Hand-over note after the visit to a contract microbiology laboratory

They grow cultures in glass flasks and need a benchtop incubator shaker: a heated cabinet that swirls the flasks round a horizontal circle. Other laboratories have asked for the same, so plan for 400 a year. It sells in the middle of the market; cost matters, but a lost overnight run matters more.

**Flasks and motion**
- Their methods fix the orbit at 25 mm diameter.
- Speed 30 to 500 rpm; 8 kg of flasks up to 350 rpm, 5 kg up to 500 rpm. It runs day and night, mostly at 150 to 250 rpm.
- Room for sixteen 250 ml flasks (85 mm across the base) or four 1 litre flasks (131 mm). Sizes change daily, and nobody wants to refit holders with tools.
- 350 mm clear height over the surface the flasks stand on, for vent filters and sampling tubes.
- The loaded platform must come out level, without tools.
- It must not creep or rock on a smooth bench.

**Heat**
- 30 to 55 °C in a room at 20 to 22 °C, held within 1 °C.

**Spills and safety**
- Two litres from broken flasks must stay out of the machinery and drain without tools. The inside is wiped with mild detergent.
- Shaking stops when the door is opened.
- 230 V, 50 Hz, earthed continental sockets; IEC 61010-1.

**Place**
- It stands on a bench 750 mm deep, cords included, or under one with 700 mm clear height. Width 720 mm at most with the door shut.
- The aisle is narrow: while it is being opened, the door may reach 300 mm in front of the cabinet at most.
- Two people carry it: 70 kg at most.

The designer's answer:

**What the swirling costs in force**

The orbit is given, so the throw is 12.5 mm. I leave margin on speed and load and design for 10 kg at 400 rpm and 7 kg at 550 rpm. At 550 rpm the acceleration is 57.6² × 0.0125 = 41.5 m/s², over four times gravity. At 400 rpm it is 21.9 m/s². Every kilogram of platform therefore costs 41.5 N at top speed, so the platform's plates are aluminium.

Sixteen 250 ml flasks at a 100 mm pitch need about 400 mm square. I take a 420 mm tray, which sweeps 445 mm.

**Keeping the platform from turning**

One driven crank moves the platform, and idler cranks of equal throw stop it spinning. Three cranks would be the cheapest set. On a triangle inside a 300 mm square, a flask at a rear corner, 150 mm out each way, would stand about 130 mm outside the triangle and lever the bearings. Four idlers at the corners of that square stand almost under the corner flasks, so I use five cranks with the driven one in the middle.

Five rigid pins would fight each other. The idlers sit 212 mm from the centre, and an aluminium carrier 45 °C warmer grows 212 × 23e-6 × 45 = 0.2 mm there. The idlers' upper bearings therefore sit in silicone cushions with a 4 mm wall; only the centre bearing is rigid.

Each crank is stainless 303, turned on two centres, with 15 mm journals in 6002 bearings. Two bearings share one aluminium housing, 28 mm apart between centres. In the worst case the middle crank holds 14 kg alone: 14 × 41.5 = 581 N, acting 52 mm above the upper bearing, less 436 N from the counterweight at 34 mm. That is 15.4 N·m. The 14 kg also weigh 137 N at the 12.5 mm throw, which adds 1.7 N·m: 17.1 N·m in all, or 52 MPa in a 15 mm shaft. Three times that at the sharp shoulder is 156 MPa, under this steel's yield of 190 MPa, and the load turns with the crank, so the stress hardly alternates.

**Balance for a load that changes**

The platform weighs about 7 kg and the flasks anything up to 10 kg, so no fixed weight suits all loads. I balance 10.5 kg: 2.3 kg of steel at 57 mm, against the 12.5 mm throw. Empty, or with 7 kg at 550 rpm, 3.5 × 41.5 = 145 N is left. With 10 kg at 400 rpm it is 6.5 × 21.9 = 142 N. Rubber feet under 63 kg hold about 300 N at a friction of 0.5. The overturning moment with 7 kg at 550 rpm is about 49 N·m, against 63 × 9.81 × 0.175 = 108 N·m from the weight. An imbalance sensor lowers the speed if the cabinet rocks. The 10 mm steel base plate adds 15 kg low down.

**Motor beside the cranks**

A motor directly under the middle crank would need 50 W / 57.6 = 0.87 N·m at 550 rpm and would raise the platform. Instead a 24 V, 50 W brushless motor stands at the back, and a flat belt reduces by (140 + 1) / (25 + 1) = 5.4. At its rated 3,200 rpm the table could reach 590 rpm. The large pulley is crowned to centre the belt. Slots in the base plate tension it, and a hatch in the pan's floor gives access.

**A roof over the drive**

Broken flasks empty downwards, so all mains parts except the plug's cord go above the chamber. A vacuum-formed ABS drip tray covers the drive. The cranks rise through collars whose tops stand at 88 mm above the bench, over a floor at 61 mm that falls 1° to a sump. Up to the collars it holds about 1,600 cm² × 2.2 cm = 3.5 litres. The crank webs, 48 mm across, roof the 24 mm holes, and shaft seals sit below. The rim has a 5 mm joint of elastic sealant, since ABS grows more than the cabinet. Carrier and table have four openings for rinsing and wiping. The drain's spout draws 36 mm out of the front, over a dish or into a hose, before the plug lets go.

**Holding flasks of mixed sizes**

Sprung clamps would hold everything, but each size needs its own, refitted with a tool. Four tacky mats take any flat base. A half-filled 250 ml flask of 0.25 kg pulls sideways with about 10 N at 550 rpm, but a 1 litre flask of 0.9 kg pulls with 37 N and stands taller. So the tray also has an M4 grid under the mats for clamps. A second tray, with clamps for four 1 litre flasks left on it in place of the mats, is to go with the shaker; it isn't in the model yet.

The tray is 4 mm aluminium. It hooks under a stop at the rear, and two captive thumb nuts clamp it at the front. With 8 kg on it, it starts to slide at (2.5 + 8) × 9.81 × 0.4 = 41 N.

Drawn out on a plain table, it would tip from half way. Two milled aluminium guides therefore clasp the edges of table and tray, with 1 mm of play over the tray. At 330 mm out, the tray's middle hangs 120 mm in front of the table's edge and 90 mm of the tray still lie on the table. The guides then hold it down with 103 × 120 / 90 = 137 N, the table's edge bears 240 N, and the pull rises to 0.4 × (137 + 240) = 151 N unless the hands carry the tray.

**A door for a narrow aisle**

A lid would have 70 mm to open in under the bench. A one-piece door over a 440 mm opening would reach over 400 mm out. Two hinged leaves of 6 mm acrylic reach about 240 mm if kept folded while they swing. The right leaf goes round 186° to the jamb and leaves 435 mm clear for the tray. Magnets hold the door shut against steel stops, and lip seals close the gaps. A reed switch over the door tells the control board to stop the motor.

**Air and electricity on top**

The tray's sweep is wider than the 440 mm between the side faces, so the sides are hollow. The same hollows carry the air: a 120 mm fan draws it up through the ceiling, over a 500 W ring heater and out to both sides, where it falls along the ribs. I estimate the loss at 65 °C as 330 W. Cut-outs at 120 °C over the heater and 75 °C in the chamber back up the controller. The whole module slides out to the front with the door in place.

**Making 400**

Most flat and folded parts are laser cut and bent, without tools of their own. The module's cover is turret punched because of its louvres. The sides carry ribs, bosses, air passages and a lifting recess, which in sheet would be many parts; one press tool for bakelite makes both sides, 800 a year. Motor, fans, heater, supply, relay, cut-outs, switches, bearings and shaft seals are bought.

**Order of assembly**

The drain's spout goes into the pan, and the sides are screwed to it. Bearing units, motor, drip tray, cranks, counterweight, carrier and belt are built up on the base plate, which is lowered in and screwed down from below. The table with its stop and guides, drain tube and plug, rear wall, sill stop and rim sealant follow, then the tray, the door with its head rail, and last the wired module.

**Check against the brief**

- Orbit 25 mm: met.
- Speed: to be tested. The ratio allows 590 rpm at the motor's rated speed; its power under load and smooth running at 30 rpm are open.
- Load: to be tested in continuous running. The middle crank is strong enough with 7 kg at 550 rpm, and 10 kg at 400 rpm loads it less. For running day and night, the lives of bearings, belt and motor have to be worked out.
- Flask places: met, four 250 ml flasks or one 1 litre flask to each 199 mm mat.
- Changing sizes without tools: not met yet. 250 ml flasks stand on the mats, whose grip at top speed is to be tested. 1 litre flasks need the clamps of the second tray, which must still be drawn; it is to change by its thumb nuts like the first. Other flasks over 250 ml need clamps of their own at high speed, and those are fitted with a tool.
- Clear height: met, 390 mm under the door's head stop, where 350 mm are asked.
- Platform out level, without tools: missed for want of a catch. The guides keep the tray level to 330 mm out, where its middle is 87 mm in front of the cabinet and both hands can take it. But a hard pull, or one hand that lifts the front, draws it on until it drops. A catch must halt it while the guides still grip; how that lets go with both hands on the tray has to be worked out.
- Creeping and rocking: to be tested. The sums leave a factor of two, before the cabinet's own sway adds to the forces. Top speed magnifies that sway 1 / (1 − (9.2 / 12)²) = 2.4 times, so the force at the feet has to be worked out with it; if it eats the margin, the rear wall and its joints must be stiffer.
- 30 to 55 °C within 1 °C: to be tested. Without a cooler it cannot go below 5 °C over the room.
- Spill: met for two litres lying in the drip tray, which holds 3.5, and the plug pulls by hand; splashes past the crank webs while running are to be tested.
- Stop on opening: to be tested.
- Supply: met, 230 V with an earthed continental plug. IEC 61010-1: to be tested.
- Size, door shut: met. Width 649 of 720 mm over the hose nipple, depth 667 of 750 mm from handle to cord, height 632 of 700 mm.
- Door reach: missed at worst. It is 240 mm with the leaves kept folded, but nothing forces that, and swung out straight they reach over 440 mm. The left leaf must hang on hinges of its own at the left side, where it reaches about 250 mm at most. It then needs its own reed switch, and the way for the 420 mm tray narrows to about 430 mm.
- Mass: met, 63 of 70 kg.
- Detergent: met, as ABS, acrylic, paint, aluminium, stainless steel and rubber withstand a mild one. Alcohol crazes the acrylic door, so it must be kept off.
- Price: not costed. Parts, tools and labour at 400 a year must be added up before release.

Two trade-offs remain. The rear wall braces the cabinet: I estimate its sway at 12 Hz against 9.2 Hz at top speed, so the shaker must not run with the wall off; the wall comes off only with tools. And with both leaves laid flat for the tray, the door reaches about 340 mm past the right side; hung apart, the leaves reach up to 140 mm past either side.

The model that follows has neither the left leaf's own hinges and reed switch, nor the tray's catch, nor the second tray with its clamps. All three hold up its release.

design.py (build123d, millimetres) builds the pieces and their assembly, and ends with product, the parts list, where each made piece names the folder of its shop programs. Its other words: bodies: what moves as one, the first standing still; joins: how the copies of a body hold; joints: a tree, each at 0 in the pose drawn; after: joints that move first; holds_by: the pair that keeps a setting, or hand, or load; lifts_off: kept on by its weight, or free to be pulled out; stops: copies that meet at the end of a range; loops: pins that close a linkage; couples: gears, screws, belts and cables; followers: pushed along until they touch; springs: their two ends; cables: drawn only; order: each copy with the way it comes from, and how far; show: about six seconds of the product at work; comes_out: pulls right out; pushed: stays until it is moved on; bends: pressed aside as the other moves; carries: the load of its use; yearly: how many are made in a year; spec: the ratings, loads, sizes and flows of such a product. Part 1 of 3:

FILE: design.py
"""Benchtop incubator shaker: heated cabinet, five-crank orbital drive, folding door, electrical module on top."""
from functools import cache
from math import asin, cos, degrees, hypot, radians, sin, sqrt, tan

from build123d import *


# Cabinet
WIDTH, DEPTH, HEIGHT, FOOT_H = 635, 576, 630, 10
HALF = 220  # half of the dark centre section
FRONT, BACK = -DEPTH / 2, DEPTH / 2
SILL_Z, CEILING_Z = 105, 556.5
SHEET, THIN = 2, 1.5
EDGE_BREAK = 0.3  # on cut edges that a hand meets
SINKS = {4: (4.5, 9.2), 5: (5.5, 11.4), 6: (6.6, 15.6)}  # hole and countersink for ISO 10642; M6 lies 1 deeper
CLINCH = {4: 5.4, 5: 6.4}  # holes for self-clinching nuts

# Side moulding
BULGE, JAMB_W = WIDTH / 2 - HALF, 52
ARC_R = (BACK**2 + (BULGE - JAMB_W) ** 2) / (2 * (BULGE - JAMB_W))
WALL, JAMB_T, DRAFT, EDGE_R = 6, 10, 1, 5
ROOT_R, BOSS_ROOT_R = WALL / 2, 2  # where ribs, shelves and bosses meet the wall
RIBS_Y, RIB_H, RIB_Z = (-225, -135, -45, 45, 135, 225), 20, (155, 540)
GRIP_W, GRIP_H, GRIP_TOP, GRIP_DEEP = 130, 55, 140, 20
PORT_Y, PORTS_Z, PORT_X = 100, (420, 388), (83, 94)
BOSS_D, INSERT_D, INSERT_L = 13, 7, 10
PAN_BOLTS = [(y, z) for y in (-250, 250) for z in (40, 80)]
KNOB_Y, KNOB_Z = 262, 238
BRACKET_Y, BRACKET_Z, BRACKET_SET, BRACKET_REACH, BRACKET_W = 190, 535, 30, 60, 40
BRACKET_T, BRACKET_PLAY = 3, 3  # a slot sets the module's height over the door
BRACKET_HOLES = [(-48, y) for y in (-11, 11)]
SHELF_Z = CEILING_Z + SHEET
REAR_Y, REAR_LAP, REAR_EARTH, PAN_EARTHS = BACK - SHEET, 16, (-150, 125), [(-205, 50), (-150, 85)]
# The rear wall braces the cabinet against sway: it is screwed to the pan and to the top of each side
LAP_BOLTS, FLANGE_BOLTS_Z = [(x, SILL_Z - REAR_LAP / 2) for x in (-200, 200)], (KNOB_Z, BRACKET_Z)
GRILLE_L, GRILLE_W, GRILLE_T, MESH, MESH_PITCH, MESH_N = 266, 78, 1, 7, 10, (7, 24)
AIR_OPENING = (GRILLE_L - 22, GRILLE_W - 4)  # in the shelf under the grille

# Base and drive
SILL_W, FEET = 34, [(x, y) for x in (-175, 175) for y in (-235, 235)]  # feet
ANCHORS = [(x, y) for x in (-175, 175) for y in (-80, 80)]  # posts that are screwed to the pan, so that no foot holds the drive
HATCH_AT, HATCH, HATCH_LAP = (-15, 80), (200, 388), (16, 8)  # opening under belt, pulleys and tension screws
HATCH_BOLTS = [(s * (HATCH[0] + HATCH_LAP[0]) / 2, y) for s in (-1, 1) for y in (-170, 0, 170)]
PLATE_Z, PLATE_T, PLATE_HALF, PLATE_Y, PLATE_BORE = 31, 10, 195, (-252, 278), 28
PLATE_TOP = PLATE_Z + PLATE_T
POST_D, POST_H = 20, PLATE_Z - FOOT_H - SHEET
THROW, PHASE, DRIVE_Y, SPREAD = 12.5, -50, -33, 150
CRANK_GRID = [(0, 0)] + [(x, y) for x in (-SPREAD, SPREAD) for y in (-SPREAD, SPREAD)]
CRANKS = [(x, y + DRIVE_Y) for x, y in CRANK_GRID]
OFFSET = Vector(THROW * cos(radians(PHASE)), THROW * sin(radians(PHASE)))
BORE, RACE, BEARING_W = 15, 32, 9  # sealed bearing 6002 C3; its bore is 0 to 0.008 under the journal
SEAT_D = CARRIER_SEAT = RACE - 0.025  # N7 with retaining compound: the load turns round the outer rings, and warm aluminium lets go
HOUSING_D, HOUSING_H, LIP_D, BOLT_R, SPACER_H = 54, 44, 27, 21.5, 19
HOUSING_BOLTS = [(BOLT_R * cos(radians(a)), BOLT_R * sin(radians(a))) for a in (90, 210, 330)]
HOUSING_TAPS = {5: 12, 4: 9}  # thread depths
SHOULDER_D, SHOULDER_LEAD, SHAFT_SEAL_W = 19, (17.6, 1.5), 6  # shaft seal DIN 3760 19 x 27 x 6
SLEEVE_D, SLEEVE_BORE = SHOULDER_D, BORE + 0.5  # between the inner rings: it takes the press force past the balls to the anvil
WEB_D, WEB_Z, WEB_T = 48, 94, 6
GROOVE_D, GROOVE_W, STUB = 14.3, 1.1, 2.2  # circlip DIN 471 15; the pins end 0.8 under the table
WEIGHT_R, WEIGHT_ANGLE, WEIGHT_T, WEIGHT_BOLTS = 120, 150, 15, [(-10, -11), (-10, 11)]
PULLEY_D, PULLEY_Z, PULLEY_W, END_D, KEY_W, KEY_L = 140, 16.5, 11, 12, 4, 10
PULLEY_FLANGE, CROWN, CROWN_ROOT = 144, 0.3, 0.5  # the crown centres the belt; the flanges keep a slack one on
PULLEY_BORE, KEY_DEEP, HUB_KEYWAY = END_D + 0.02, 2.5, END_D / 2 + 1.8  # DIN 6885
PINION_D, FLANGE_D, FLANGE_T, HUB_D, HUB_H, BELT_W, BELT_T = 25, 29, 1.5, 18, 10, 7, 1
MOTOR_AT, MOTOR_D, MOTOR_L, MOTOR_SHAFT, MOTOR_PLATE_T = (-62, 258), 40, 75, 6, 5
MOTOR_BOLTS = [(15 * cos(radians(a)), 15 * sin(radians(a))) for a in (90, 210, 330)]
MOTOR_LOCKS, TENSION_SLOT = [(-40, 0), (40, 0)], (7, 9)

# Drip tray and drain
TUB_T, TUB_DRAFT, TUB_FLOOR, TUB_FALL, TUB_HALF, TUB_Y = 3, 5, 58, 1, 207, (-250, 226)  # the floor falls to the sump from all sides
JOINT = 5  # sealant between rim and walls; it takes the tray's 1.2 mm of heat growth
RIM_X, RIM_Y = HALF - JOINT, (-258, REAR_Y - SHEET - JOINT)
COLLAR_Z, COLLAR_HOLE, COLLAR_SLIP = PLATE_TOP + HOUSING_H, 24, 6.5  # wide screw holes let the tray grow
SUMP_Y, SUMP_SIZE, SUMP_Z = -200, (76, 50), 36
HUMP_W, HUMP_H, HUMP_Y = (122, 74), 28, 232
DRAIN_D, DRAIN_BORE, DRAIN_ENDS, SPIGOT_D, SPIGOT_L = 16, 10, (14, 69), 13, 9  # lengths count from the front panel
DRAIN_Z, DRAIN_HOLE = SUMP_Z + TUB_T + DRAIN_BORE / 2, 26  # the bore is flush with the sump's floor
SPOUT_D, SPOUT_BORE, SPOUT_L, SPOUT_OUT = 20, DRAIN_D + 0.2, 58, 36  # draws out over a dish, or takes a 19 mm hose
SPOUT_RING, RING_AT, DRIP_GROOVE = (24, 4), SPOUT_OUT + 4, (18.6, 3, 5)
PLUG_D, PLUG_T, PLUG_STEM, PLUG_L = 38, 5, DRAIN_D, 14
# O-rings 13.5 x 1.5: the plug's is squeezed 27 %, the tube's 13 % and greased, so the plug draws the spout out before it lets go
SEAL_W, SEAL_AT, SEAL_ROOT, SLIDE_AT, SLIDE_ROOT = 2.1, 9, 14, 18, 13.6

# Table; it runs 25 mm over the drip tray's rim, and its guides' screws 20 mm, which leaves room for a finger and a cloth
CARRIER_Z, CARRIER_T, CARRIER_W = 121, 12, 360
CUSHION_D, CUSHION_T, CUSHION_SHORT, CUSHION_GRIP = 40, 1.5, 2, 0.1  # the idlers' cups take up heat growth and pitch errors
RETAINER, RETAINER_BOLTS = (58, 28), [(24.5 * cos(radians(a)), 24.5 * sin(radians(a))) for a in (90, 210, 330)]
TABLE_Z, TABLE_T, TABLE_Y = CARRIER_Z + CARRIER_T, 4, (-210, 226)
NOTCH = (80, 34)  # lets a finger under the tray
TABLE_BOLTS = [p for a in (-75, 75) for b in (-160, 160) for p in ((a, b), (b, a))]
TRAY, TRAY_T, TRAY_Z = 420, 4, TABLE_Z + TABLE_T
CLAMP_HOLES = [(x, y) for x in range(-175, 176, 50) for y in range(-175, 176, 50)]  # M4 for flask clamps, under the mats
# Two studs under the tray run into forks of the table; captive cone nuts centre and clamp them by hand
TRAY_STUDS, STUD_L, FORK_W, FORK_SINK, FORK_LEAD = [(x, -188) for x in (-185, 185)], 20, 6, 11, 30
THUMB_D, THUMB_H, THUMB_CONE, THUMB_GAP, THUMB_TRAVEL = 26, 6, 2, 0.5, 2.8
STOP_PLAY, STOP_LIP, STOP_LEAD = 0.3, 5, 2  # the stop hooks over the tray's rear edge
STOP_AT, STOP_SIZE, STOP_BOLTS = (-70, TRAY / 2 + STOP_PLAY), (140, 20, 8), [(-50, 7), (50, 7)]
# Guides clasp the edges of table and tray, so that the loaded tray stays level to 330 mm out
GUIDE_Y, GUIDE_L, GUIDE_T, GUIDE_WEB, GUIDE_PLAY, GUIDE_LEAD = -80, 180, 2.5, 3, (0.5, 1), (4, 1.5)  # play beside and over the tray
GUIDE_X, GUIDE_BOLTS = (196, 204), [(x, GUIDE_Y + y) for x in (-203, 203) for y in (-70, 70)]  # where flange and lip begin
MAT, MAT_T, MAT_R, MAT_PITCH, MAT_SHIFT = 199, 3, 5, 202, 3

# Module; only the reed switch hangs below it, ahead of the head rail, so it slides out to the front
MODULE_H, CHASSIS_HALF, FLOOR_Z = HEIGHT - CEILING_Z, HALF - 2, CEILING_Z + SHEET
PILLARS = [(x, y) for x in (-134, 134) for y in (-203, 184)]
DUCT_HALF, DUCT_H, DUCT_T, DUCT_BOLTS = 110, 52, 1, [(x, y) for x in (-180, 180) for y in (-122, 122)]
DUCT_REACH, GASKET_W, GASKET_T = CHASSIS_HALF - SHEET - 0.3, 4, 3  # the foam is squeezed by a third
LAG_T, LAG_L, PAD_AT, PAD = 6, 2 * (CHASSIS_HALF - SHEET) + 1, (-35, 237), (260, 90)  # the lagging presses on the chassis and seals the duct's ends
GROMMETS, GROMMET_HOLE = [(90, 75), (-90, 75)], 16  # mains, 24 V
FAN, FAN_H, FAN_BOLTS = 120, 25, [(x, y) for x in (-52.5, 52.5) for y in (-52.5, 52.5)]
INTAKE = [(12 * i, 12 * j) for i in range(-4, 5) for j in range(-4, 5) if hypot(i, j) < 4.5]
HEATER_R, HEATER_FINS, HEATER_Z, HEATER_FEET = 91, 16, 35, [(-106, 0), (106, 0)]
TERMINALS = Rot(0, 0, 20) * Pos(HEATER_R + 20, 0, HEATER_Z)
LAMPS, PANES, PANE = [(-150, -70), (150, -70)], [(0, -165), (0, 152)], (100, 30)
PROBE_AT, PROBE_HOLE = (0, -42), 8.5  # in the air that the fan draws from the chamber, ahead of the heater
CUTOUT_AT, LIMITER_AT, CAP_HOLE = (0, HEATER_R), (-100, 152), 16.5  # one cap looks down on the heater, the other into the chamber
EARTH_AT = [(170, 215), (125, 215)]  # the incoming earth has a stud of its own
SUPPLY_AT, RELAY_AT, UNIT_Z, UNIT_STANDOFF = (0, 228), (-130, 240), CEILING_Z + 10, 7.1
SUPPLY_EARS, RELAY_EARS, CUTOUT_EARS, LAMP_EARS, REED_EARS, EAR_T = 72, 23.8, 15, 19, 8, 4
ROOF_LAG, WALL_LAG = (LAG_L, 2 * (DUCT_HALF + LAG_T) + DUCT_T), (LAG_L, DUCT_H - DUCT_T)
LAG_WINDOW, LAG_HOLES = (2 * CUTOUT_EARS + 14, 22), {"roof": 21, "floor": 8}
BOND_X, INLET_X, INLET_HOLE, GLAND_X, GLAND_Z, GLAND_HOLE = 120, 175, (27.5, 32), -185, (70, 592), 12.4
BAY_FAN, BAY_FAN_H, BAY_FAN_AT, BAY_FAN_BOLTS = 50, 10, (-120, 590), [(x, z) for x in (-20, 20) for z in (-20, 20)]
VENTS_X, VENT = [*range(-60, 61, 12), *range(BAY_FAN_AT[0] - 16, BAY_FAN_AT[0] + 17, 8)], (30, 4)

# Panel; the closed foil bends over the switches
PANEL_Z, OVERLAY, OVERLAY_T = 590, (240, 62), 0.5
LOUVRES, LOUVRE = [(x, z) for x in (-160, 160) for z in (583, 598, 613)], (38, 8, 4)
KEY_PAIRS, ARROW_R, ARROW_CORNER = [(-81.5, 0), (81.5, 0)], 10, 1.2
ARROWS = [(x, z) for x, _ in KEY_PAIRS for z in (8, -8)]
ROUND_KEYS, KEY_D, KEY_TRAVEL, KEY_LINE = [(-105, 0), (105, 0)], 14, 0.25, (0.6, 0.3)
KEY_HOLE, KEY_SLOT = 18, (42, 20)  # in the steel behind the foil
KEYS = ARROWS + ROUND_KEYS
DISPLAYS, DISPLAY = [(-43, 1), (43, 1)], (38, 17)
SWITCH_D, SWITCH_HOLE, ROCKER_TILT, LED_AT, LED_HOLE, STANDOFF_D = 20, 20.2, 10, (0, -22), 3.1, 4.2
BOARD, BOARD_CORNER, BOARD_T, BOARD_SET, BOARD_HOLE = (232, 58), 2, 1.6, 10, 30
BOARD_BOLTS = [(x, z) for x in (-100, -28, 28, 100) for z in (-23, 23)]
BOARD_PLUGS = {"supply": (84, 22), "motor": (45, 21), "fan": (-42, 22), "relay": (-57.5, 22), "probe": (-86, 22),
               "lamps": (-14, 23), "bay fan": (12, 23), "door": (83, -22)}
BOARD_Y = FRONT + BOARD_SET

# Mains switch, z = 0 at the rocker's axle: a sprung plunger rides over the fulcrum of a see-saw blade and tips it onto the contact
AXLE_D, AXLE_L, SWITCH_PLAY, ROCKER_STOP = 2, 18.8, 0.1, 4.95
STEM_D, STEM_L, STEM_SEAT, WELL = 5, 9, 2, (5.4, 16, 17)
CLICK_D, CLICK_WIRE, CLICK_RATE, CLICK_FREE, CLICK_FITTED = 2.6, 0.35, 1.7, 8.5, 6  # plunger and its spring
BLADE, BLADE_TILT, FULCRUM_Z, POLE, POLES_Y = (5, 15.6, 0.5), 8, -13.5, (4.8, 0.8, 8), (0, 7)
LUG_Y, LUG_H, LUG_W = 3.35, 6, 2  # the stem strikes these lugs and forces a stuck blade over
NOSE_Z = (FULCRUM_Z * cos(radians(BLADE_TILT)) + BLADE[2] + CLICK_D / 2) / cos(radians(ROCKER_TILT + BLADE_TILT))

# Door: two leaves that fold freely and swing clear of the opening; they are drawn shut about the fold pin, x along them
OPEN, SWING, WIDE = 103, 63.5, 186
FOLD, PIVOT = (18, -280), (HALF, -295)
LEAF_OUT, LEAF_T, SEAM, DOOR_HALF, RAIL_HALF = -16, 6, 1, 214, HALF - 1.5
RIGHT_W, LEFT_W, PIVOT_IN = DOOR_HALF - FOLD[0], DOOR_HALF + FOLD[0], (PIVOT[0] - FOLD[0], PIVOT[1] - FOLD[1])
HINGE_T, WASHER_T, PIN_D, PIN_SEAT, PIN_HOLE, PIN_L, PIN_OUT = 4, 0.8, 4, 3.98, 4.1, 20, 4.8
DOOR_Z, DOOR_TOP = SILL_Z + HINGE_T + WASHER_T, CEILING_Z - SHEET - HINGE_T - 1
DOOR_H, RAIL_H, RAIL_T, KNUCKLE_R, PIVOT_R, LAP = DOOR_TOP - DOOR_Z, 20, 9, 7, 5, 10
RAIL_OUT, KNUCKLE_H = LEAF_OUT + LEAF_T, (RAIL_H - WASHER_T) / 2
RAIL_IN, RAILS_Z = RAIL_OUT + RAIL_T, (0, DOOR_H - RAIL_H)
RIGHT_SCREWS, LEFT_SCREWS = (20, 145), (-20, -205)
HANDLE_Z, HANDLE_X, HANDLE_H, HANDLE_W = 330 - DOOR_Z, 28, 138, 50
HANDLE_SCREWS, SHIM_T, MOUNT_T, HANDLE_T = (HANDLE_X + 10, HANDLE_X + 30), 1, 8, 8  # the shim keeps the mount off the left leaf
# The shut door lies against a steel stop at sill and head, on four magnets and lip seals
DOOR_GAP, CATCH_X, MAGNET_D, MAGNET_T, MAGNET_SEAT = 2, (40, -165), 5, 5, 5.1
REBATE_Y, REBATE_X, REBATE_H, CATCH_TAB = FOLD[1] + RAIL_IN + DOOR_GAP, (0.5 - HALF, 174), 12, (20, 19)
KNUCKLE_GAP = (FOLD[0] - 9.5, FOLD[0] + 9.5)
SILL_BOLTS, HEAD_BOLTS, HEAD_Y, HEAD_H = [(x, -269) for x in (-147, -40, 58, 150)], (-262, -243), (-271, -233), 22
HINGE_BOLTS, HINGE_X = [(-35, 25), (-16, 25)], (REBATE_X[1] + 1 - PIVOT[0], -5)
SENSOR_X = 125  # magnet in the upper right rail, under one end of the reed
# The reed hangs from a tab of the chassis, out of the steel that would shield it and 2 mm over the door
REED, REED_FLANGE, REED_HOLES_H, REED_ASIDE, TAB_H = (29, 19, 6), 3, 15, 8, 15
REED_X, REED_Y, REED_Z = FOLD[0] + SENSOR_X - REED_ASIDE, REBATE_Y - 1, DOOR_TOP + 2
SEAL_SECTION = [(0, 0), (1, 0), (1, 4.8), (6.6, 10), (6.2, 10.5), (0.8, 6), (0, 6)]  # the jamb bends the lip by 0.6
LIP_SECTION = [(0, 0), (0.9, 0), (2.8, 5.2), (2.3, 5.4), (0.7, 1.4), (0.7, 5), (0, 5)]  # for the 2 mm gaps; bent by 0.8
SEAL_RUNS = {"left": (REBATE_X[0], KNUCKLE_GAP[0]), "right": (KNUCKLE_GAP[1], REBATE_X[1])}

UP, DOWN, LEFT, RIGHT, FORE, AFT = (0, 0, 1), (0, 0, -1), (-1, 0, 0), (1, 0, 0), (0, -1, 0), (0, 1, 0)
STANDING, HANGING = (Align.CENTER, Align.CENTER, Align.MIN), (Align.CENTER, Align.CENTER, Align.MAX)


def on(point, way=UP):
    """A place at point whose z axis points along way."""
    return Location(Plane(point, z_dir=way))


def drill(points, d, depth, way=UP):
    """Holes in the part being built, from each point along way."""
    with Locations(*[on(p, way) for p in points]):
        Cylinder(d / 2, depth, align=STANDING, mode=Mode.SUBTRACT)


def countersink(size):
    CounterSinkHole(SINKS[size][0] / 2, SINKS[size][1] / 2, counter_sink_angle=90)


def block(x, y, z, mode=Mode.ADD):
    """A box between the given limits, in the part being built."""
    with Locations((sum(x) / 2, sum(y) / 2, sum(z) / 2)):
        Box(abs(x[1] - x[0]), abs(y[1] - y[0]), abs(z[1] - z[0]), mode=mode)


def folded(plane, points, t, width):
    """Sheet of thickness t along a middle line in plane, bent at an inside radius of t."""
    with BuildPart() as strip:
        with BuildSketch(plane):
            with BuildLine():
                FilletPolyline(*points, radius=1.5 * t)
            trace(line_width=t)
        extrude(amount=width / 2, both=True)
    return strip.part


def brushed(blank, t):
    """A folded piece of thickness t whose outline is broken on both faces."""
    skins = [f for f in blank.faces() if 2 * f.area > t * sum(e.length for e in f.edges())]
    borders = [e for f in skins for e in f.outer_wire().edges()]
    cut = [e for e in borders if borders.count(e) == 1]
    outlines = Compound(Wire.combine(cut).sort_by(SortBy.LENGTH)[-2:])
    with BuildPart() as sheet:
        add(blank)
        chamfer([e for e in sheet.edges() if outlines.distance_to(e @ 0.5) < 0.01], EDGE_BREAK)
    return sheet.part


def turned(*points):
    """A solid of revolution about z from its (radius, z) outline."""
    with BuildPart() as piece:
        with BuildSketch(Plane.XZ):
            Polygon(*points, align=None)
        revolve(axis=Axis.Z)
    return piece.part.solid()


def tube(outer, inner, length):
    return turned((inner / 2, 0), (outer / 2, 0), (outer / 2, length), (inner / 2, length))


def segment(chord, rise):
    """A circular segment with its chord on the y axis, bulging to -x."""
    with BuildSketch() as face:
        with BuildLine():
            ThreePointArc((0, chord / 2), (-rise, 0), (0, -chord / 2))
            Line((0, -chord / 2), (0, chord / 2))
        make_face()
    return face.sketch


def ears(at, reach):
    return [(at[0] - reach, at[1]), (at[0] + reach, at[1])]


# ---------------------------------------------------------------- cabinet

def skin(y):
    return BULGE - ARC_R + sqrt(ARC_R**2 - y**2)


def side_body(wall, jamb, radius):
    with BuildPart() as body:
        with BuildSketch(Plane.YZ), Locations((0, (HEIGHT + FOOT_H) / 2)):
            Rectangle(DEPTH - 2 * jamb, HEIGHT - FOOT_H - 2 * wall)
        extrude(amount=BULGE + 5, taper=DRAFT)
        with Locations((BULGE - ARC_R, 0, 0)):
            Cylinder(ARC_R - wall, HEIGHT + 10, rotation=(0, 0, 180), align=STANDING, mode=Mode.INTERSECT)
        fillet([e for e in body.edges() if e.center().X > 1], radius)
    return body.part


def grip_pocket(wall):
    """The lifting recess, grown by wall."""
    with BuildPart() as pocket:
        with BuildSketch(Plane.YZ.offset(BULGE - GRIP_DEEP - wall)) as mouth:
            with Locations(Pos(0, GRIP_TOP + wall) * Rot(0, 0, 90)):
                add(segment(GRIP_W + 2 * wall, GRIP_H + 2 * wall))
            fillet(mouth.vertices(), 5 + wall)
        extrude(amount=GRIP_DEEP + wall + 2, taper=-3)
    return pocket.part


@cache
def side_outside():
    with BuildPart() as outside:
        add(side_body(0, 0, EDGE_R))
        add(grip_pocket(0), mode=Mode.SUBTRACT)
        with Locations(*[on((PORT_X[1], PORT_Y, z), LEFT) for z in PORTS_Z]):
            Cone(9, 10, 5, align=STANDING)
    return outside.part


def side_inserts(rear):
    """(x, y, z) of the faces of the bosses in use; rear is the sign of y at the cabinet's back."""
    return ([(0, y, z) for y, z in PAN_BOLTS] + [(BRACKET_SET, y, BRACKET_Z) for y in (-BRACKET_Y, BRACKET_Y)]
            + [(0, rear * y, BRACKET_Z) for y in HEAD_BOLTS] + [(0, rear * KNOB_Y, z) for z in FLANGE_BOLTS_Z])


def side_bosses():
    """One moulding serves left and right."""
    return sorted({*side_inserts(1), *side_inserts(-1)})


def shelf(z):
    with BuildPart() as web:
        with BuildSketch(Plane.YZ), Locations((0, z)):
            Rectangle(DEPTH, WALL)
        extrude(amount=BULGE, taper=-DRAFT)
    return web.part


def round_roots(room, radius):
    """Rounds the corners in which the last features meet the wall; the open face keeps its edges."""
    fillet([e for e in room.edges(Select.NEW) if e.center().X > 1], radius)


def make_side():
    with BuildPart() as room:
        add(side_body(WALL, JAMB_T, ROOT_R))
        add([grip_pocket(WALL), shelf(SILL_Z + TUB_T - WALL / 2), shelf(SHELF_Z + WALL / 2)], mode=Mode.SUBTRACT)  # recess, chamber floor and ceiling
        round_roots(room, ROOT_R)
        with BuildSketch(Plane.YZ.offset(AIR_OPENING[1])), Locations((0, SHELF_Z + WALL / 2)):
            Rectangle(AIR_OPENING[0], 3 * WALL)
        extrude(amount=-AIR_OPENING[1], taper=-DRAFT)
        for y in RIBS_Y:
            with BuildSketch(Plane.YZ.offset(skin(y) - RIB_H)), Locations((y, sum(RIB_Z) / 2)):
                SlotOverall(RIB_Z[1] - RIB_Z[0], WALL - 1, rotation=90)
            extrude(amount=RIB_H, taper=-3, mode=Mode.SUBTRACT)
            round_roots(room, ROOT_R)
        with Locations(*[on(p, RIGHT) for p in side_bosses()]):
            Cone(BOSS_D / 2, BOSS_D / 2 + 1, BULGE, align=STANDING, mode=Mode.SUBTRACT)
        round_roots(room, BOSS_ROOT_R)
        with Locations(*[on((PORT_X[0], PORT_Y, z), RIGHT) for z in PORTS_Z]):
            Cone(9, 10, 6, align=STANDING, mode=Mode.SUBTRACT)
        round_roots(room, BOSS_ROOT_R)
    with BuildPart() as side:
        add(side_outside())
        add(room.part, mode=Mode.SUBTRACT)
        drill(side_bosses(), INSERT_D + 0.1, INSERT_L + 3, RIGHT)
        drill([(PORT_X[0], PORT_Y, z) for z in PORTS_Z], 8.4, 15, RIGHT)
    return side.part


def make_grille():
    with BuildPart() as grille:
        with BuildSketch():
            Rectangle(GRILLE_W, GRILLE_L)
            with GridLocations(MESH_PITCH, MESH_PITCH, *MESH_N):
                Rectangle(MESH, MESH, mode=Mode.SUBTRACT)
        extrude(amount=GRILLE_T)
    return grille.part


def hinge_screws():
    return [(PIVOT[0] + x, PIVOT[1] + y) for x, y in HINGE_BOLTS]


def hatch_screws():
    return [(HATCH_AT[0] + x, HATCH_AT[1] + y) for x, y in HATCH_BOLTS]


def pan_blank():
    m, top = SHEET / 2, SILL_Z - FOOT_H
    with BuildPart() as walls:
        add(folded(Plane.XZ, [(m - HALF, top), (m - HALF, m), (HALF - m, m), (HALF - m, top)], SHEET, DEPTH - 12))
        block((-HALF, HALF), (FRONT, FRONT + SILL_W + 1), (top - 6, top), Mode.SUBTRACT)  # room for the sill
    with BuildPart() as pan:
        add(folded(Plane.YZ, [(FRONT + SILL_W, top - m), (FRONT + m, top - m), (FRONT + m, m), (BACK - m, m), (BACK - m, top)], SHEET, 2 * HALF))
        for s in (-1, 1):  # corner reliefs
            block((s * (HALF - 6), s * HALF), (FRONT, BACK), (0, 6), Mode.SUBTRACT)
        add(walls.part)
        with BuildSketch(), Locations(HATCH_AT):
            RectangleRounded(*HATCH, 10)
        extrude(amount=SHEET, mode=Mode.SUBTRACT)
        drill(FEET + ANCHORS, 9, SHEET)
        drill(hatch_screws(), CLINCH[4], SHEET)
        drill([(-HALF, y, z - FOOT_H) for y, z in PAN_BOLTS], 6, 2 * HALF, RIGHT)
        drill([(0, FRONT, DRAIN_Z - FOOT_H)], DRAIN_HOLE, SHEET, AFT)
        drill([(GLAND_X, BACK, GLAND_Z[0] - FOOT_H)], GLAND_HOLE, SHEET, FORE)
        drill([(x, y, top) for x, y in hinge_screws() + SILL_BOLTS], CLINCH[4], SHEET, DOWN)
        drill([(x, BACK, z - FOOT_H) for x, z in PAN_EARTHS], 4, SHEET, FORE)
        drill([(x, BACK, z - FOOT_H) for x, z in LAP_BOLTS], 5, SHEET, FORE)
    return pan.part


def make_pan():
    return brushed(pan_blank(), SHEET)


def make_hatch():
    with BuildPart() as hatch:
        with BuildSketch():
            RectangleRounded(*[size + 2 * lap for size, lap in zip(HATCH, HATCH_LAP)], 10)
        extrude(amount=THIN)
        drill(HATCH_BOLTS, 4.5, THIN)
    return hatch.part


def make_rear_wall():
    m, high = SHEET / 2, CEILING_Z - 1 - SILL_Z + REAR_LAP
    with BuildPart() as wall:
        with Locations((0, 0, high / 2 - REAR_LAP)):
            add(folded(Plane.XY, [(m - HALF, -38), (m - HALF, -m), (HALF - m, -m), (HALF - m, -38)], SHEET, high))
        for s in (-1, 1):  # the flanges stand on the pan's sides; the web goes down inside its back
            block((s * (HALF - 7), s * HALF), (-38, 0), (-REAR_LAP, 0), Mode.SUBTRACT)
        drill([(-HALF, KNOB_Y - REAR_Y, z - SILL_Z) for z in FLANGE_BOLTS_Z], 6, 2 * HALF, RIGHT)
        drill([(x, 0, z - SILL_Z) for x, z in LAP_BOLTS], CLINCH[4], SHEET, FORE)
        drill([(REAR_EARTH[0], 0, REAR_EARTH[1] - SILL_Z)], 4, SHEET, FORE)
    return wall.part


def make_bracket():
    m = BRACKET_T / 2
    with BuildPart() as bracket:
        add(folded(Plane.XZ, [(-BRACKET_REACH, -m), (BRACKET_SET - m, -m), (BRACKET_SET - m, -34)], BRACKET_T, BRACKET_W))
        drill(BRACKET_HOLES, 5, BRACKET_T, DOWN)
        with BuildSketch(Plane.YZ.offset(BRACKET_SET)), Locations((0, BRACKET_Z - CEILING_Z)):
            SlotCenterToCenter(BRACKET_PLAY, 5.5, rotation=90)
        extrude(amount=-BRACKET_T, mode=Mode.SUBTRACT)
    return bracket.part


# ---------------------------------------------------------------- drive

def housing_bolts():
    return [(x + u, y + v) for x, y in CRANKS for u, v in HOUSING_BOLTS]


def motor_locks():
    return [(MOTOR_AT[0] + x, MOTOR_AT[1] + y) for x, y in MOTOR_LOCKS]


def make_base_plate():
    with BuildPart() as plate:
        with BuildSketch() as outline:
            with Locations((0, sum(PLATE_Y) / 2)):
                Rectangle(2 * PLATE_HALF, PLATE_Y[1] - PLATE_Y[0])
            with Locations((0, PLATE_Y[0])):  # room for the sump
                Rectangle(SUMP_SIZE[0] + 20, 170, mode=Mode.SUBTRACT)
            with Locations((MOTOR_AT[0], PLATE_Y[1])):  # room for the motor's pulley
                Rectangle(44, 100, mode=Mode.SUBTRACT)
            fillet(outline.vertices(), 8)
            with Locations(*motor_locks()):  # slots tension the belt
                SlotCenterToCenter(*TENSION_SLOT, rotation=90, mode=Mode.SUBTRACT)
        extrude(amount=PLATE_T)
        drill(CRANKS, PLATE_BORE, PLATE_T)
        drill(FEET + ANCHORS, 9, PLATE_T)
        with Locations(*[on((x, y, 0), DOWN) for x, y in housing_bolts()]):  # the cones centre the housings
            countersink(5)
    return plate.part


def make_post():
    return tube(POST_D, 8, POST_H)


def make_housing():
    r, seat = HOUSING_D / 2, 2 * BEARING_W + SPACER_H
    with BuildPart() as housing:
        add(turned((RACE / 2 + 0.5, 0), (r, 0), (r, HOUSING_H), (LIP_D / 2, HOUSING_H), (LIP_D / 2, seat), (SEAT_D / 2, seat), (SEAT_D / 2, 0.5)))
        drill(HOUSING_BOLTS, 5, HOUSING_TAPS[5])
        drill([(0, -BOLT_R, HOUSING_H)], 4, HOUSING_TAPS[4], DOWN)
    return housing.part


def make_spacer():
    return tube(RACE - 0.2, PLATE_BORE, SPACER_H)


def make_sleeve():
    return tube(SLEEVE_D, SLEEVE_BORE, SPACER_H)


def crank_shaft(end):
    """Journal, shoulder and web from the lower bearing's underside at z = 0; end is the outline below it."""
    web, seat = WEB_Z - PLATE_TOP, 2 * BEARING_W + SPACER_H
    return turned(*end, (GROOVE_D / 2, -GROOVE_W), (GROOVE_D / 2, 0), (BORE / 2, 0), (BORE / 2, seat), (SHOULDER_LEAD[0] / 2, seat),
                  (SHOULDER_D / 2, seat + SHOULDER_LEAD[1]), (SHOULDER_D / 2, web), (WEB_D / 2, web), (WEB_D / 2, web + WEB_T), (0, web + WEB_T))


def crank_pin():
    r, seat = BORE / 2, CARRIER_Z - PLATE_TOP
    top, root = seat + BEARING_W, WEB_Z + WEB_T - PLATE_TOP
    return Pos(THROW, 0) * turned((0, root), (SHOULDER_D / 2, root), (SHOULDER_D / 2, seat), (r, seat), (r, top), (GROOVE_D / 2, top), (GROOVE_D / 2, top + GROOVE_W),
                                  (r, top + GROOVE_W), (r, top + STUB - 0.5), (r - 0.5, top + STUB), (0, top + STUB))


def make_idler_crank():
    r = BORE / 2
    with BuildPart() as crank:
        add(crank_shaft([(0, -STUB), (r - 0.5, -STUB), (r, 0.5 - STUB), (r, -GROOVE_W)]))
        add(crank_pin())
    return crank.part


def make_main_crank():
    r, low = END_D / 2, PULLEY_Z - PLATE_TOP
    end = [(0, low - STUB), (r - 0.5, low - STUB), (r, low - STUB + 0.5), (r, low - GROOVE_W), (r - 0.25, low - GROOVE_W), (r - 0.25, low), (r, low),
           (r, low + PULLEY_W), (BORE / 2, low + PULLEY_W), (BORE / 2, -GROOVE_W)]
    with BuildPart() as crank:
        add(crank_shaft(end))
        add(crank_pin())
        with BuildSketch(Plane.YZ.offset(r - KEY_DEEP)), Locations((0, low + PULLEY_W / 2)):  # keyway
            SlotOverall(KEY_L, KEY_W, rotation=90)
        extrude(amount=KEY_W, mode=Mode.SUBTRACT)
        drill([(x, y, WEB_Z - PLATE_TOP) for x, y in WEIGHT_BOLTS], 6, WEB_T)
    return crank.part


def make_counterweight():
    # 2.3 kg at 57 mm cancels 10.5 kg on the 12.5 mm throw: 7 kg of table and tray, and a middling load.
    # Empty or with 7 kg at 550 rpm, and with the full 10 kg at its 400 rpm, 150 N is left; above that the board's sensor cuts the speed.
    half = radians(WEIGHT_ANGLE / 2)
    x, y = -WEIGHT_R * cos(half), WEIGHT_R * sin(half)
    with BuildPart() as weight:
        with BuildSketch() as outline:
            with BuildLine():
                ThreePointArc((x, y), (-WEIGHT_R, 0), (x, -y))
                Polyline((x, -y), (0, -WEB_D / 2), (0, WEB_D / 2), (x, y))
            make_face()
            fillet(outline.vertices(), 8)
        extrude(amount=WEIGHT_T)
        with Locations(*[(x, y, WEIGHT_T) for x, y in WEIGHT_BOLTS]):
            countersink(6)
    return weight.part


def make_pulley():
    edge, f, b, upper = PULLEY_D / 2 - CROWN, PULLEY_FLANGE / 2, PULLEY_BORE / 2, PULLEY_W - FLANGE_T
    with BuildPart() as pulley:
        with BuildSketch(Plane.XZ) as section:
            with BuildLine():
                Polyline((edge, FLANGE_T), (f, FLANGE_T), (f, 0), (b, 0), (b, PULLEY_W), (f, PULLEY_W), (f, upper), (edge, upper))
                ThreePointArc((edge, upper), (PULLEY_D / 2, PULLEY_W / 2), (edge, FLANGE_T))
            make_face()
            fillet(section.vertices().group_by(Axis.X)[1], CROWN_ROOT)
        revolve(axis=Axis.Z)
        block((0, HUB_KEYWAY), (-KEY_W / 2, KEY_W / 2), (0, PULLEY_W), Mode.SUBTRACT)
    return pulley.part


def make_motor_pulley():
    r, f, b, top = PINION_D / 2, FLANGE_D / 2, MOTOR_SHAFT / 2, PULLEY_W + HUB_H
    with BuildPart() as pulley:
        add(turned((b, 0), (f, 0), (f, FLANGE_T), (r, FLANGE_T), (r, PULLEY_W - FLANGE_T), (f, PULLEY_W - FLANGE_T), (f, PULLEY_W),
                   (HUB_D / 2, PULLEY_W), (HUB_D / 2, top), (b, top)))
        drill([(0, 0, top - HUB_H / 2)], 4, HUB_D, RIGHT)
    return pulley.part


def make_motor_plate():
    with BuildPart() as plate:
        with BuildSketch():
            RectangleRounded(104, 44, 5)
            Circle(8.2, mode=Mode.SUBTRACT)
        extrude(amount=MOTOR_PLATE_T)
        drill(MOTOR_BOLTS, 3.4, MOTOR_PLATE_T)
        drill(MOTOR_LOCKS, 8, MOTOR_PLATE_T)
    return plate.part


def basin(t):
    """The drip tray's hollow, made smaller by t."""
    floor, reach = TUB_FLOOR + t, 2 * BACK
    with BuildPart() as hollow:
        with BuildSketch(Plane.XY.offset(SILL_Z + TUB_T)), Locations((0, sum(TUB_Y) / 2)):
            RectangleRounded(2 * (TUB_HALF - t), TUB_Y[1] - TUB_Y[0] - 2 * t, 25 - t)
        extrude(amount=SUMP_Z - SILL_Z, taper=TUB_DRAFT)
        with Locations((0, SUMP_Y)):
            add(turned((0, floor), (10, floor), (reach, floor + reach * tan(radians(TUB_FALL))), (reach, HEIGHT), (0, HEIGHT)), mode=Mode.INTERSECT)
        fillet([e for e in hollow.edges() if e.geom_type not in (GeomType.LINE, GeomType.CIRCLE) and e.bounding_box().max.Z < COLLAR_Z], 7 - t)
    return hollow.part


@cache
def tub_form(t):
    """All that lies under the drip tray's underside (t = 0) or its top face (t = TUB_T)."""
    rim, floor = SILL_Z + t, TUB_FLOOR + t
    with BuildPart() as form:
        block((-HALF - 10, HALF + 10), (RIM_Y[0] - 10, RIM_Y[1] + 10), (SUMP_Z - 10, rim))
        add(basin(t), mode=Mode.SUBTRACT)
        fillet(form.faces().sort_by(Axis.Z)[-1].inner_wires()[0].edges(), 4 + t)
        with BuildSketch(Plane.XY.offset(SUMP_Z + t)), Locations((0, SUMP_Y)):
            RectangleRounded(SUMP_SIZE[0] - 2 * t, SUMP_SIZE[1] - 2 * t, 14 - t)
        extrude(amount=TUB_FLOOR - SUMP_Z + 3, taper=-TUB_DRAFT, mode=Mode.SUBTRACT)
        mouth = [e for e in form.edges(Select.NEW) if e.center().Z > floor]
        fillet(mouth, 2 + t)
        fillet(form.faces().filter_by(Plane.XY).sort_by(Axis.Z)[1].edges(), 6 - t)
        with BuildPart() as collar:
            with Locations((0, 0, COLLAR_Z + t)):
                Cone(HOUSING_D / 2 + 16 + 0.65 * t, HOUSING_D / 2 + 2 + 0.65 * t, COLLAR_Z - TUB_FLOOR + 2, align=HANGING)
            fillet(collar.edges().filter_by(GeomType.CIRCLE).sort_by(Axis.Z)[-1], 3 + t)
        with Locations(*CRANKS):
            add(collar.part)
    with BuildPart() as hump:  # hood over the motor
        with BuildSketch(Plane.YZ):
            Polygon((HUMP_Y - t, rim - 1), (RIM_Y[1] + 10, rim - 1), (RIM_Y[1] + 10, rim + HUMP_H), (HUMP_Y + 3 - t, rim + HUMP_H), align=None)
        extrude(amount=HUMP_W[0], both=True)
        a, b = [w / 2 + 0.45 * t for w in HUMP_W]
        with BuildSketch(Plane.XZ):
            Polygon((-a - 1, rim - 1), (a + 1, rim - 1), (b, rim + HUMP_H), (-b, rim + HUMP_H), align=None)
        extrude(amount=-DEPTH, mode=Mode.INTERSECT)
        fillet([e for e in hump.edges() if e.center().Z > rim and e.center().Y < RIM_Y[1]], 3 + t)
    return form.part + Pos(MOTOR_AT[0], 0) * hump.part


def collar_screws():
    return [(x, y - BOLT_R, COLLAR_Z + TUB_T) for x, y in CRANKS]


def make_drip_tray():
    seat = SPIGOT_D / 2 + 0.1
    with BuildPart() as tray:
        add(tub_form(TUB_T))
        add(tub_form(0), mode=Mode.SUBTRACT)
        block((-RIM_X, RIM_X), RIM_Y, (0, HEIGHT), Mode.INTERSECT)
        drill([(x, y, COLLAR_Z) for x, y in CRANKS], COLLAR_HOLE, TUB_T)
        drill(collar_screws(), COLLAR_SLIP, TUB_T, DOWN)
        with Locations(on((0, FRONT, DRAIN_Z), AFT)):  # seat of the drain tube, with the drill's point
            add(turned((0, 0), (seat, 0), (seat, DRAIN_ENDS[1]), (0, DRAIN_ENDS[1] + 0.6 * seat)), mode=Mode.SUBTRACT)
    return tray.part


def make_sealant():
    """Fills the joint between the rim and the sill stop, the sides and the rear wall, over the hood too."""
    with BuildPart() as bead:
        add(tub_form(TUB_T))
        block((-HALF, HALF), (RIM_Y[0] - JOINT, RIM_Y[1] + JOINT), (SILL_Z, HEIGHT), Mode.INTERSECT)
        block((-RIM_X, RIM_X), RIM_Y, (0, HEIGHT), Mode.SUBTRACT)
        add(tub_form(0), mode=Mode.SUBTRACT)
        add(Pos(0, REAR_Y, SILL_Z) * make_rear_wall(), mode=Mode.SUBTRACT)
    return bead.solids().sort_by(SortBy.VOLUME)[-1]


def make_drain_tube():
    r, b, g, s, (tip, end) = DRAIN_D / 2, DRAIN_BORE / 2, SLIDE_ROOT / 2, SPIGOT_D / 2, DRAIN_ENDS
    near, far = SLIDE_AT - SEAL_W / 2, SLIDE_AT + SEAL_W / 2
    return turned((b, tip), (r - 0.5, tip), (r, tip + 0.5), (r, near), (g, near), (g, far), (r, far), (r, end - SPIGOT_L), (s, end - SPIGOT_L), (s, end), (b, end))


def make_spout():
    r, b, ring, behind, (root, near, far) = SPOUT_D / 2, SPOUT_BORE / 2, SPOUT_RING[0] / 2, RING_AT + SPOUT_RING[1], DRIP_GROOVE
    return turned((b + 0.8, -THIN), (r, -THIN), (r, near), (root / 2, near), (root / 2, far), (r, far), (r, RING_AT), (ring, RING_AT), (ring, behind),
                  (r, behind), (r, SPOUT_L), (b, SPOUT_L), (b, 0))


def make_drain_plug():
    r, s, g = PLUG_D / 2, PLUG_STEM / 2, SEAL_ROOT / 2
    a, b = SEAL_AT - SEAL_W / 2, SEAL_AT + SEAL_W / 2
    return turned((0, -PLUG_T), (r - 1.5, -PLUG_T), (r, 1.5 - PLUG_T), (r, 0), (s, 0), (s, a), (g, a), (g, b), (s, b), (s, PLUG_L - 1), (s - 1, PLUG_L), (0, PLUG_L))


# ---------------------------------------------------------------- table

def windows():
    """Four openings in carrier and table, through which the drip tray is rinsed and wiped."""
    with BuildSketch() as window:
        Polygon((36, 0), (144, -108), (144, 108), align=None)
        fillet(window.vertices(), 10)
    with BuildSketch() as four, PolarLocations(0, 4):
        add(window.sketch)
    return four.sketch


def retainer_screws():
    return [(x + u, y + v) for x, y in CRANK_GRID for u, v in RETAINER_BOLTS]


def carrier_blank():
    with BuildPart() as blank:
        with BuildSketch():
            RectangleRounded(CARRIER_W, CARRIER_W, CARRIER_W / 2 - SPREAD)
            add(windows(), mode=Mode.SUBTRACT)
        extrude(amount=CARRIER_T)
        drill(CRANK_GRID, LIP_D, CARRIER_T)
    return blank.part


def make_carrier():
    with BuildPart() as carrier:
        add(carrier_blank())
        drill(CRANK_GRID[:1], CARRIER_SEAT, BEARING_W)
        drill(CRANK_GRID[1:], CUSHION_D, BEARING_W + CUSHION_T)
        drill(TABLE_BOLTS + retainer_screws(), 4, CARRIER_T)
    return carrier.part


def make_cushion():
    outer, inner, top = CUSHION_D / 2 + CUSHION_GRIP, RACE / 2 - CUSHION_GRIP, BEARING_W + CUSHION_T
    return turned((inner, CUSHION_SHORT), (outer, CUSHION_SHORT), (outer, top), (LIP_D / 2, top), (LIP_D / 2, BEARING_W), (inner, BEARING_W))


def make_retainer():
    with BuildPart() as ring:
        add(tube(*RETAINER, SHEET))
        drill(RETAINER_BOLTS, 4.5, SHEET)
    return ring.part


def stop_bolts():
    return [(STOP_AT[0] + x, STOP_AT[1] + y) for x, y in STOP_BOLTS]


def table_blank():
    throat, mouth = -FORK_SINK / 2 - 0.5, TABLE_Y[0] - TRAY_STUDS[0][1]
    narrow, wide = FORK_W / 2, FORK_W / 2 + (throat - mouth) * tan(radians(FORK_LEAD))
    with BuildPart() as blank:
        with BuildSketch():
            with Locations((0, sum(TABLE_Y) / 2)):
                RectangleRounded(TRAY, TABLE_Y[1] - TABLE_Y[0], 6)
            with Locations((0, TABLE_Y[0])):
                RectangleRounded(NOTCH[0], 2 * NOTCH[1], 10, mode=Mode.SUBTRACT)
            add(windows(), mode=Mode.SUBTRACT)
            with Locations(*TRAY_STUDS):
                Circle(narrow, mode=Mode.SUBTRACT)
                Polygon((narrow, 0), (-narrow, 0), (-narrow, throat), (-wide, mouth), (wide, mouth), (narrow, throat), align=None, mode=Mode.SUBTRACT)
        extrude(amount=TABLE_T)
    return blank.part


def make_table():
    with BuildPart() as table:
        add(table_blank())
        drill(stop_bolts() + GUIDE_BOLTS, 4, TABLE_T)
        with Locations(*TRAY_STUDS):
            Cone(FORK_SINK / 2, FORK_W / 2, (FORK_SINK - FORK_W) / 2, align=STANDING, mode=Mode.SUBTRACT)
        with Locations(*[(x, y, TABLE_T) for x, y in TABLE_BOLTS]):
            countersink(4)
    return table.part


def make_thumb_nut():
    """Its rim is knurled; z = 0 is the table's underside."""
    r, cone, low = THUMB_D / 2, FORK_SINK / 2, -THUMB_GAP - THUMB_H
    return turned((2.5, low), (r, low), (r, -THUMB_GAP), (cone + THUMB_GAP, -THUMB_GAP), (cone - THUMB_CONE, THUMB_CONE), (2.5, THUMB_CONE))


def make_tray_stop():
    (length, wide, high), under = STOP_SIZE, TRAY_T + STOP_PLAY
    with BuildPart() as stop:
        with BuildSketch(Plane.YZ):
            Polygon((0, 0), (wide - STOP_LIP, 0), (wide - STOP_LIP, high), (-STOP_LIP, high), (-STOP_LIP, under + STOP_LEAD),
                    (STOP_LEAD / tan(radians(FORK_LEAD)) - STOP_LIP, under), (0, under), align=None)
        extrude(amount=length / 2, both=True)
        with Locations(*[(x, y, high) for x, y in STOP_BOLTS]):
            countersink(4)
    return stop.part


def make_tray_guide():
    """z = 0 is the table's underside; one shape serves both sides."""
    end, (root, lip), (run, rise) = GUIDE_L / 2, GUIDE_X, GUIDE_LEAD
    edge, under = TRAY / 2 + GUIDE_PLAY[0], TABLE_T + TRAY_T + GUIDE_PLAY[1]
    back, top = edge + GUIDE_WEB, under + GUIDE_T
    with BuildPart() as guide:
        block((root, back), (-end, end), (-GUIDE_T, 0))
        block((edge, back), (-end, end), (-GUIDE_T, top))
        with BuildSketch(Plane.YZ.offset(lip)):  # the lip's ends lead the tray in
            Polygon((-end, under + rise), (run - end, under), (end - run, under), (end, under + rise), (end, top), (-end, top), align=None)
        extrude(amount=back - lip)
        drill([(x, y - GUIDE_Y, -GUIDE_T) for x, y in GUIDE_BOLTS if x > 0], 4.5, GUIDE_T)
    return guide.part


def tray_blank():
    with BuildPart() as blank:
        with BuildSketch():
            RectangleRounded(TRAY, TRAY, 6)
        extrude(amount=TRAY_T)
    return blank.part

def make_tray():
    with BuildPart() as tray:
        add(tray_blank())
        chamfer(tray.edges().filter_by(Plane.XY), EDGE_BREAK)
        drill(CLAMP_HOLES, 4, TRAY_T)
        drill(TRAY_STUDS, 5, TRAY_T)
    return tray.part


def make_mat():
    with BuildPart() as mat:
        with BuildSketch():
            RectangleRounded(MAT, MAT, MAT_R)
        extrude(amount=MAT_T)
    return mat.part


# ---------------------------------------------------------------- module

def bracket_screws():
    return [(s * (HALF + x), y + v) for s in (-1, 1) for y in (-BRACKET_Y, BRACKET_Y) for x, v in BRACKET_HOLES]


def unit_studs():
    units = [(LIMITER_AT, CUTOUT_EARS), *[(at, LAMP_EARS) for at in LAMPS]]
    return FAN_BOLTS + HEATER_FEET + [p for at, reach in units for p in ears(at, reach)]


def chassis_studs():
    return unit_studs() + DUCT_BOLTS + PILLARS


def unit_standoffs():
    return ears(SUPPLY_AT, SUPPLY_EARS) + ears(RELAY_AT, RELAY_EARS)


def reed_screws():
    return [(x, REED_Y, z - CEILING_Z) for x, z in ears((REED_X, REED_Z + REED_HOLES_H), REED_EARS)]


def bay_fan_screws():
    return [(BAY_FAN_AT[0] + x, BACK, BAY_FAN_AT[1] + z) for x, z in BAY_FAN_BOLTS]


def chassis_blank():
    m, top, root = SHEET / 2, MODULE_H - THIN - 0.5, REED_Y + 3 * SHEET
    with BuildPart() as chassis:
        add(folded(Plane.XZ, [(m - CHASSIS_HALF, top), (m - CHASSIS_HALF, m), (CHASSIS_HALF - m, m), (CHASSIS_HALF - m, top)], SHEET, DEPTH - 6))
        with BuildSketch(Plane.YZ), Locations((0, 36)), GridLocations(66, 0, 3, 1):  # air outlets
            RectangleRounded(60, 42, 4)
        extrude(amount=HALF, both=True, mode=Mode.SUBTRACT)
        with BuildSketch():
            with Locations(*INTAKE):
                Rectangle(9.5, 9.5)
            with Locations(*PANES):
                SlotOverall(*PANE)
            with Locations(*LAMPS):
                SlotOverall(40, 16, rotation=90)
            with Locations((REED_X, root)):  # passes the reed switch, and relieves its tab
                Rectangle(REED[0] + 2 * SHEET, root - FRONT, align=(Align.CENTER, Align.MAX))
        extrude(amount=SHEET, mode=Mode.SUBTRACT)
        with Locations((REED_X, 0)):
            add(folded(Plane.YZ, [(root, m), (REED_Y + m, m), (REED_Y + m, TAB_H)], SHEET, REED[0]))
        drill(reed_screws(), 3, SHEET, AFT)
        drill(chassis_studs() + EARTH_AT, 4, SHEET)
        drill(bracket_screws(), CLINCH[4], SHEET)
        drill(unit_standoffs(), UNIT_STANDOFF, SHEET)
        drill([LIMITER_AT], CAP_HOLE, SHEET)
    return chassis.part


def make_chassis():
    return brushed(chassis_blank(), SHEET)


def key_fields(grow):
    """The outlines of the six keys."""
    with BuildSketch() as arrow:
        RegularPolygon(ARROW_R + 2 * grow, 3, rotation=90)
        fillet(arrow.vertices(), ARROW_CORNER + grow)
    with BuildSketch() as fields:
        with Locations(*[Pos(x, z) * Rot(0, 0, 0 if z > 0 else 180) for x, z in ARROWS]):
            add(arrow.sketch)
        with Locations(*ROUND_KEYS):
            Circle(KEY_D / 2 + grow)
    return fields.sketch


def panel_openings(switch):
    with BuildSketch() as openings:
        with Locations(*DISPLAYS):
            RectangleRounded(*DISPLAY, 1)
        with Locations(LED_AT):
            Circle(LED_HOLE / 2)
        Circle(switch / 2)
    return openings.sketch


def louvre_hood():
    length, wide, high = LOUVRE
    with BuildPart() as hood:
        with BuildSketch(Plane.YZ):
            Polygon((-wide / 2, 0), (wide / 2, 0), (-wide / 2, high), align=None)
        extrude(amount=length / 2, both=True)
        with BuildSketch(Plane.XZ):
            Trapezoid(length, high, 45, align=(Align.CENTER, Align.MIN))
        extrude(amount=wide, both=True, mode=Mode.INTERSECT)
        block((-length / 2, length / 2), (-wide / 2, wide / 2), (-THIN, 0))
    return hood.part


def cover_blank():
    m, z = THIN / 2, PANEL_Z - CEILING_Z
    face = Plane((0, FRONT, z), x_dir=RIGHT, z_dir=FORE)
    with BuildPart() as cover:
        add(folded(Plane.YZ, [(FRONT + m, 0), (FRONT + m, MODULE_H - m), (BACK - m, MODULE_H - m), (BACK - m, 0)], THIN, 2 * HALF - 1))
        for set_back, mode in ((0, Mode.ADD), (THIN, Mode.SUBTRACT)):
            with Locations(*[face.offset(-set_back) * Pos(x, h - PANEL_Z) for x, h in LOUVRES]):
                add(louvre_hood(), mode=mode)
        with BuildSketch(face):
            add(panel_openings(SWITCH_HOLE))
            with Locations(*ROUND_KEYS):
                Circle(KEY_HOLE / 2)
            with Locations(*KEY_PAIRS):
                SlotOverall(*KEY_SLOT, rotation=90)
            with Locations(*BOARD_BOLTS):
                Circle(STANDOFF_D / 2)
        extrude(amount=-THIN, mode=Mode.SUBTRACT)
        with BuildSketch(Plane.XZ.offset(-BACK)):  # inlet and vents
            with Locations((INLET_X, z)):
                Rectangle(*INLET_HOLE)
            with Locations(*[(x, z) for x in VENTS_X]):
                SlotOverall(*VENT, rotation=90)
        extrude(amount=THIN, mode=Mode.SUBTRACT)
        drill([(GLAND_X, BACK, GLAND_Z[1] - CEILING_Z)], GLAND_HOLE, THIN, FORE)
        drill([(BOND_X, BACK, z)], 4, THIN, FORE)
        drill([(x, y, h - CEILING_Z) for x, y, h in bay_fan_screws()], 4.5, THIN, FORE)
        drill([(x, y, MODULE_H) for x, y in PILLARS], 4.5, THIN, DOWN)
    return cover.part


def make_cover():
    with BuildPart() as cover:
        add(brushed(cover_blank(), THIN))
        rear = cover.faces().filter_by(Plane.XZ).sort_by(Axis.Y)[-1]
        vents = [e for w in rear.inner_wires() if w.edges().filter_by(Axis.Z) and w.edges().filter_by(GeomType.CIRCLE) for e in w.edges()]
        louvre_lips = cover.edges().group_by(Axis.Y)[0]
        chamfer([*vents, *louvre_lips], EDGE_BREAK)
    return cover.part


def make_duct():
    m, y = DUCT_T / 2, DUCT_HALF
    with BuildPart() as duct:
        add(folded(Plane.YZ, [(-y - 18, m), (-y, m), (-y, DUCT_H - m), (y, DUCT_H - m), (y, m), (y + 18, m)], DUCT_T, 2 * DUCT_REACH))
        for s in (-1, 1):  # clears the chassis' bends
            block((s * (DUCT_REACH - 3), s * DUCT_REACH), (FRONT, BACK), (0, 4), Mode.SUBTRACT)
        drill(DUCT_BOLTS, 4.5, DUCT_T)
        for points, d in ((GROMMETS, GROMMET_HOLE), ([PROBE_AT], PROBE_HOLE), ([CUTOUT_AT], CAP_HOLE), (ears(CUTOUT_AT, CUTOUT_EARS), 4)):
            drill([(x, y, DUCT_H) for x, y in points], d, DUCT_T, DOWN)
    return duct.part
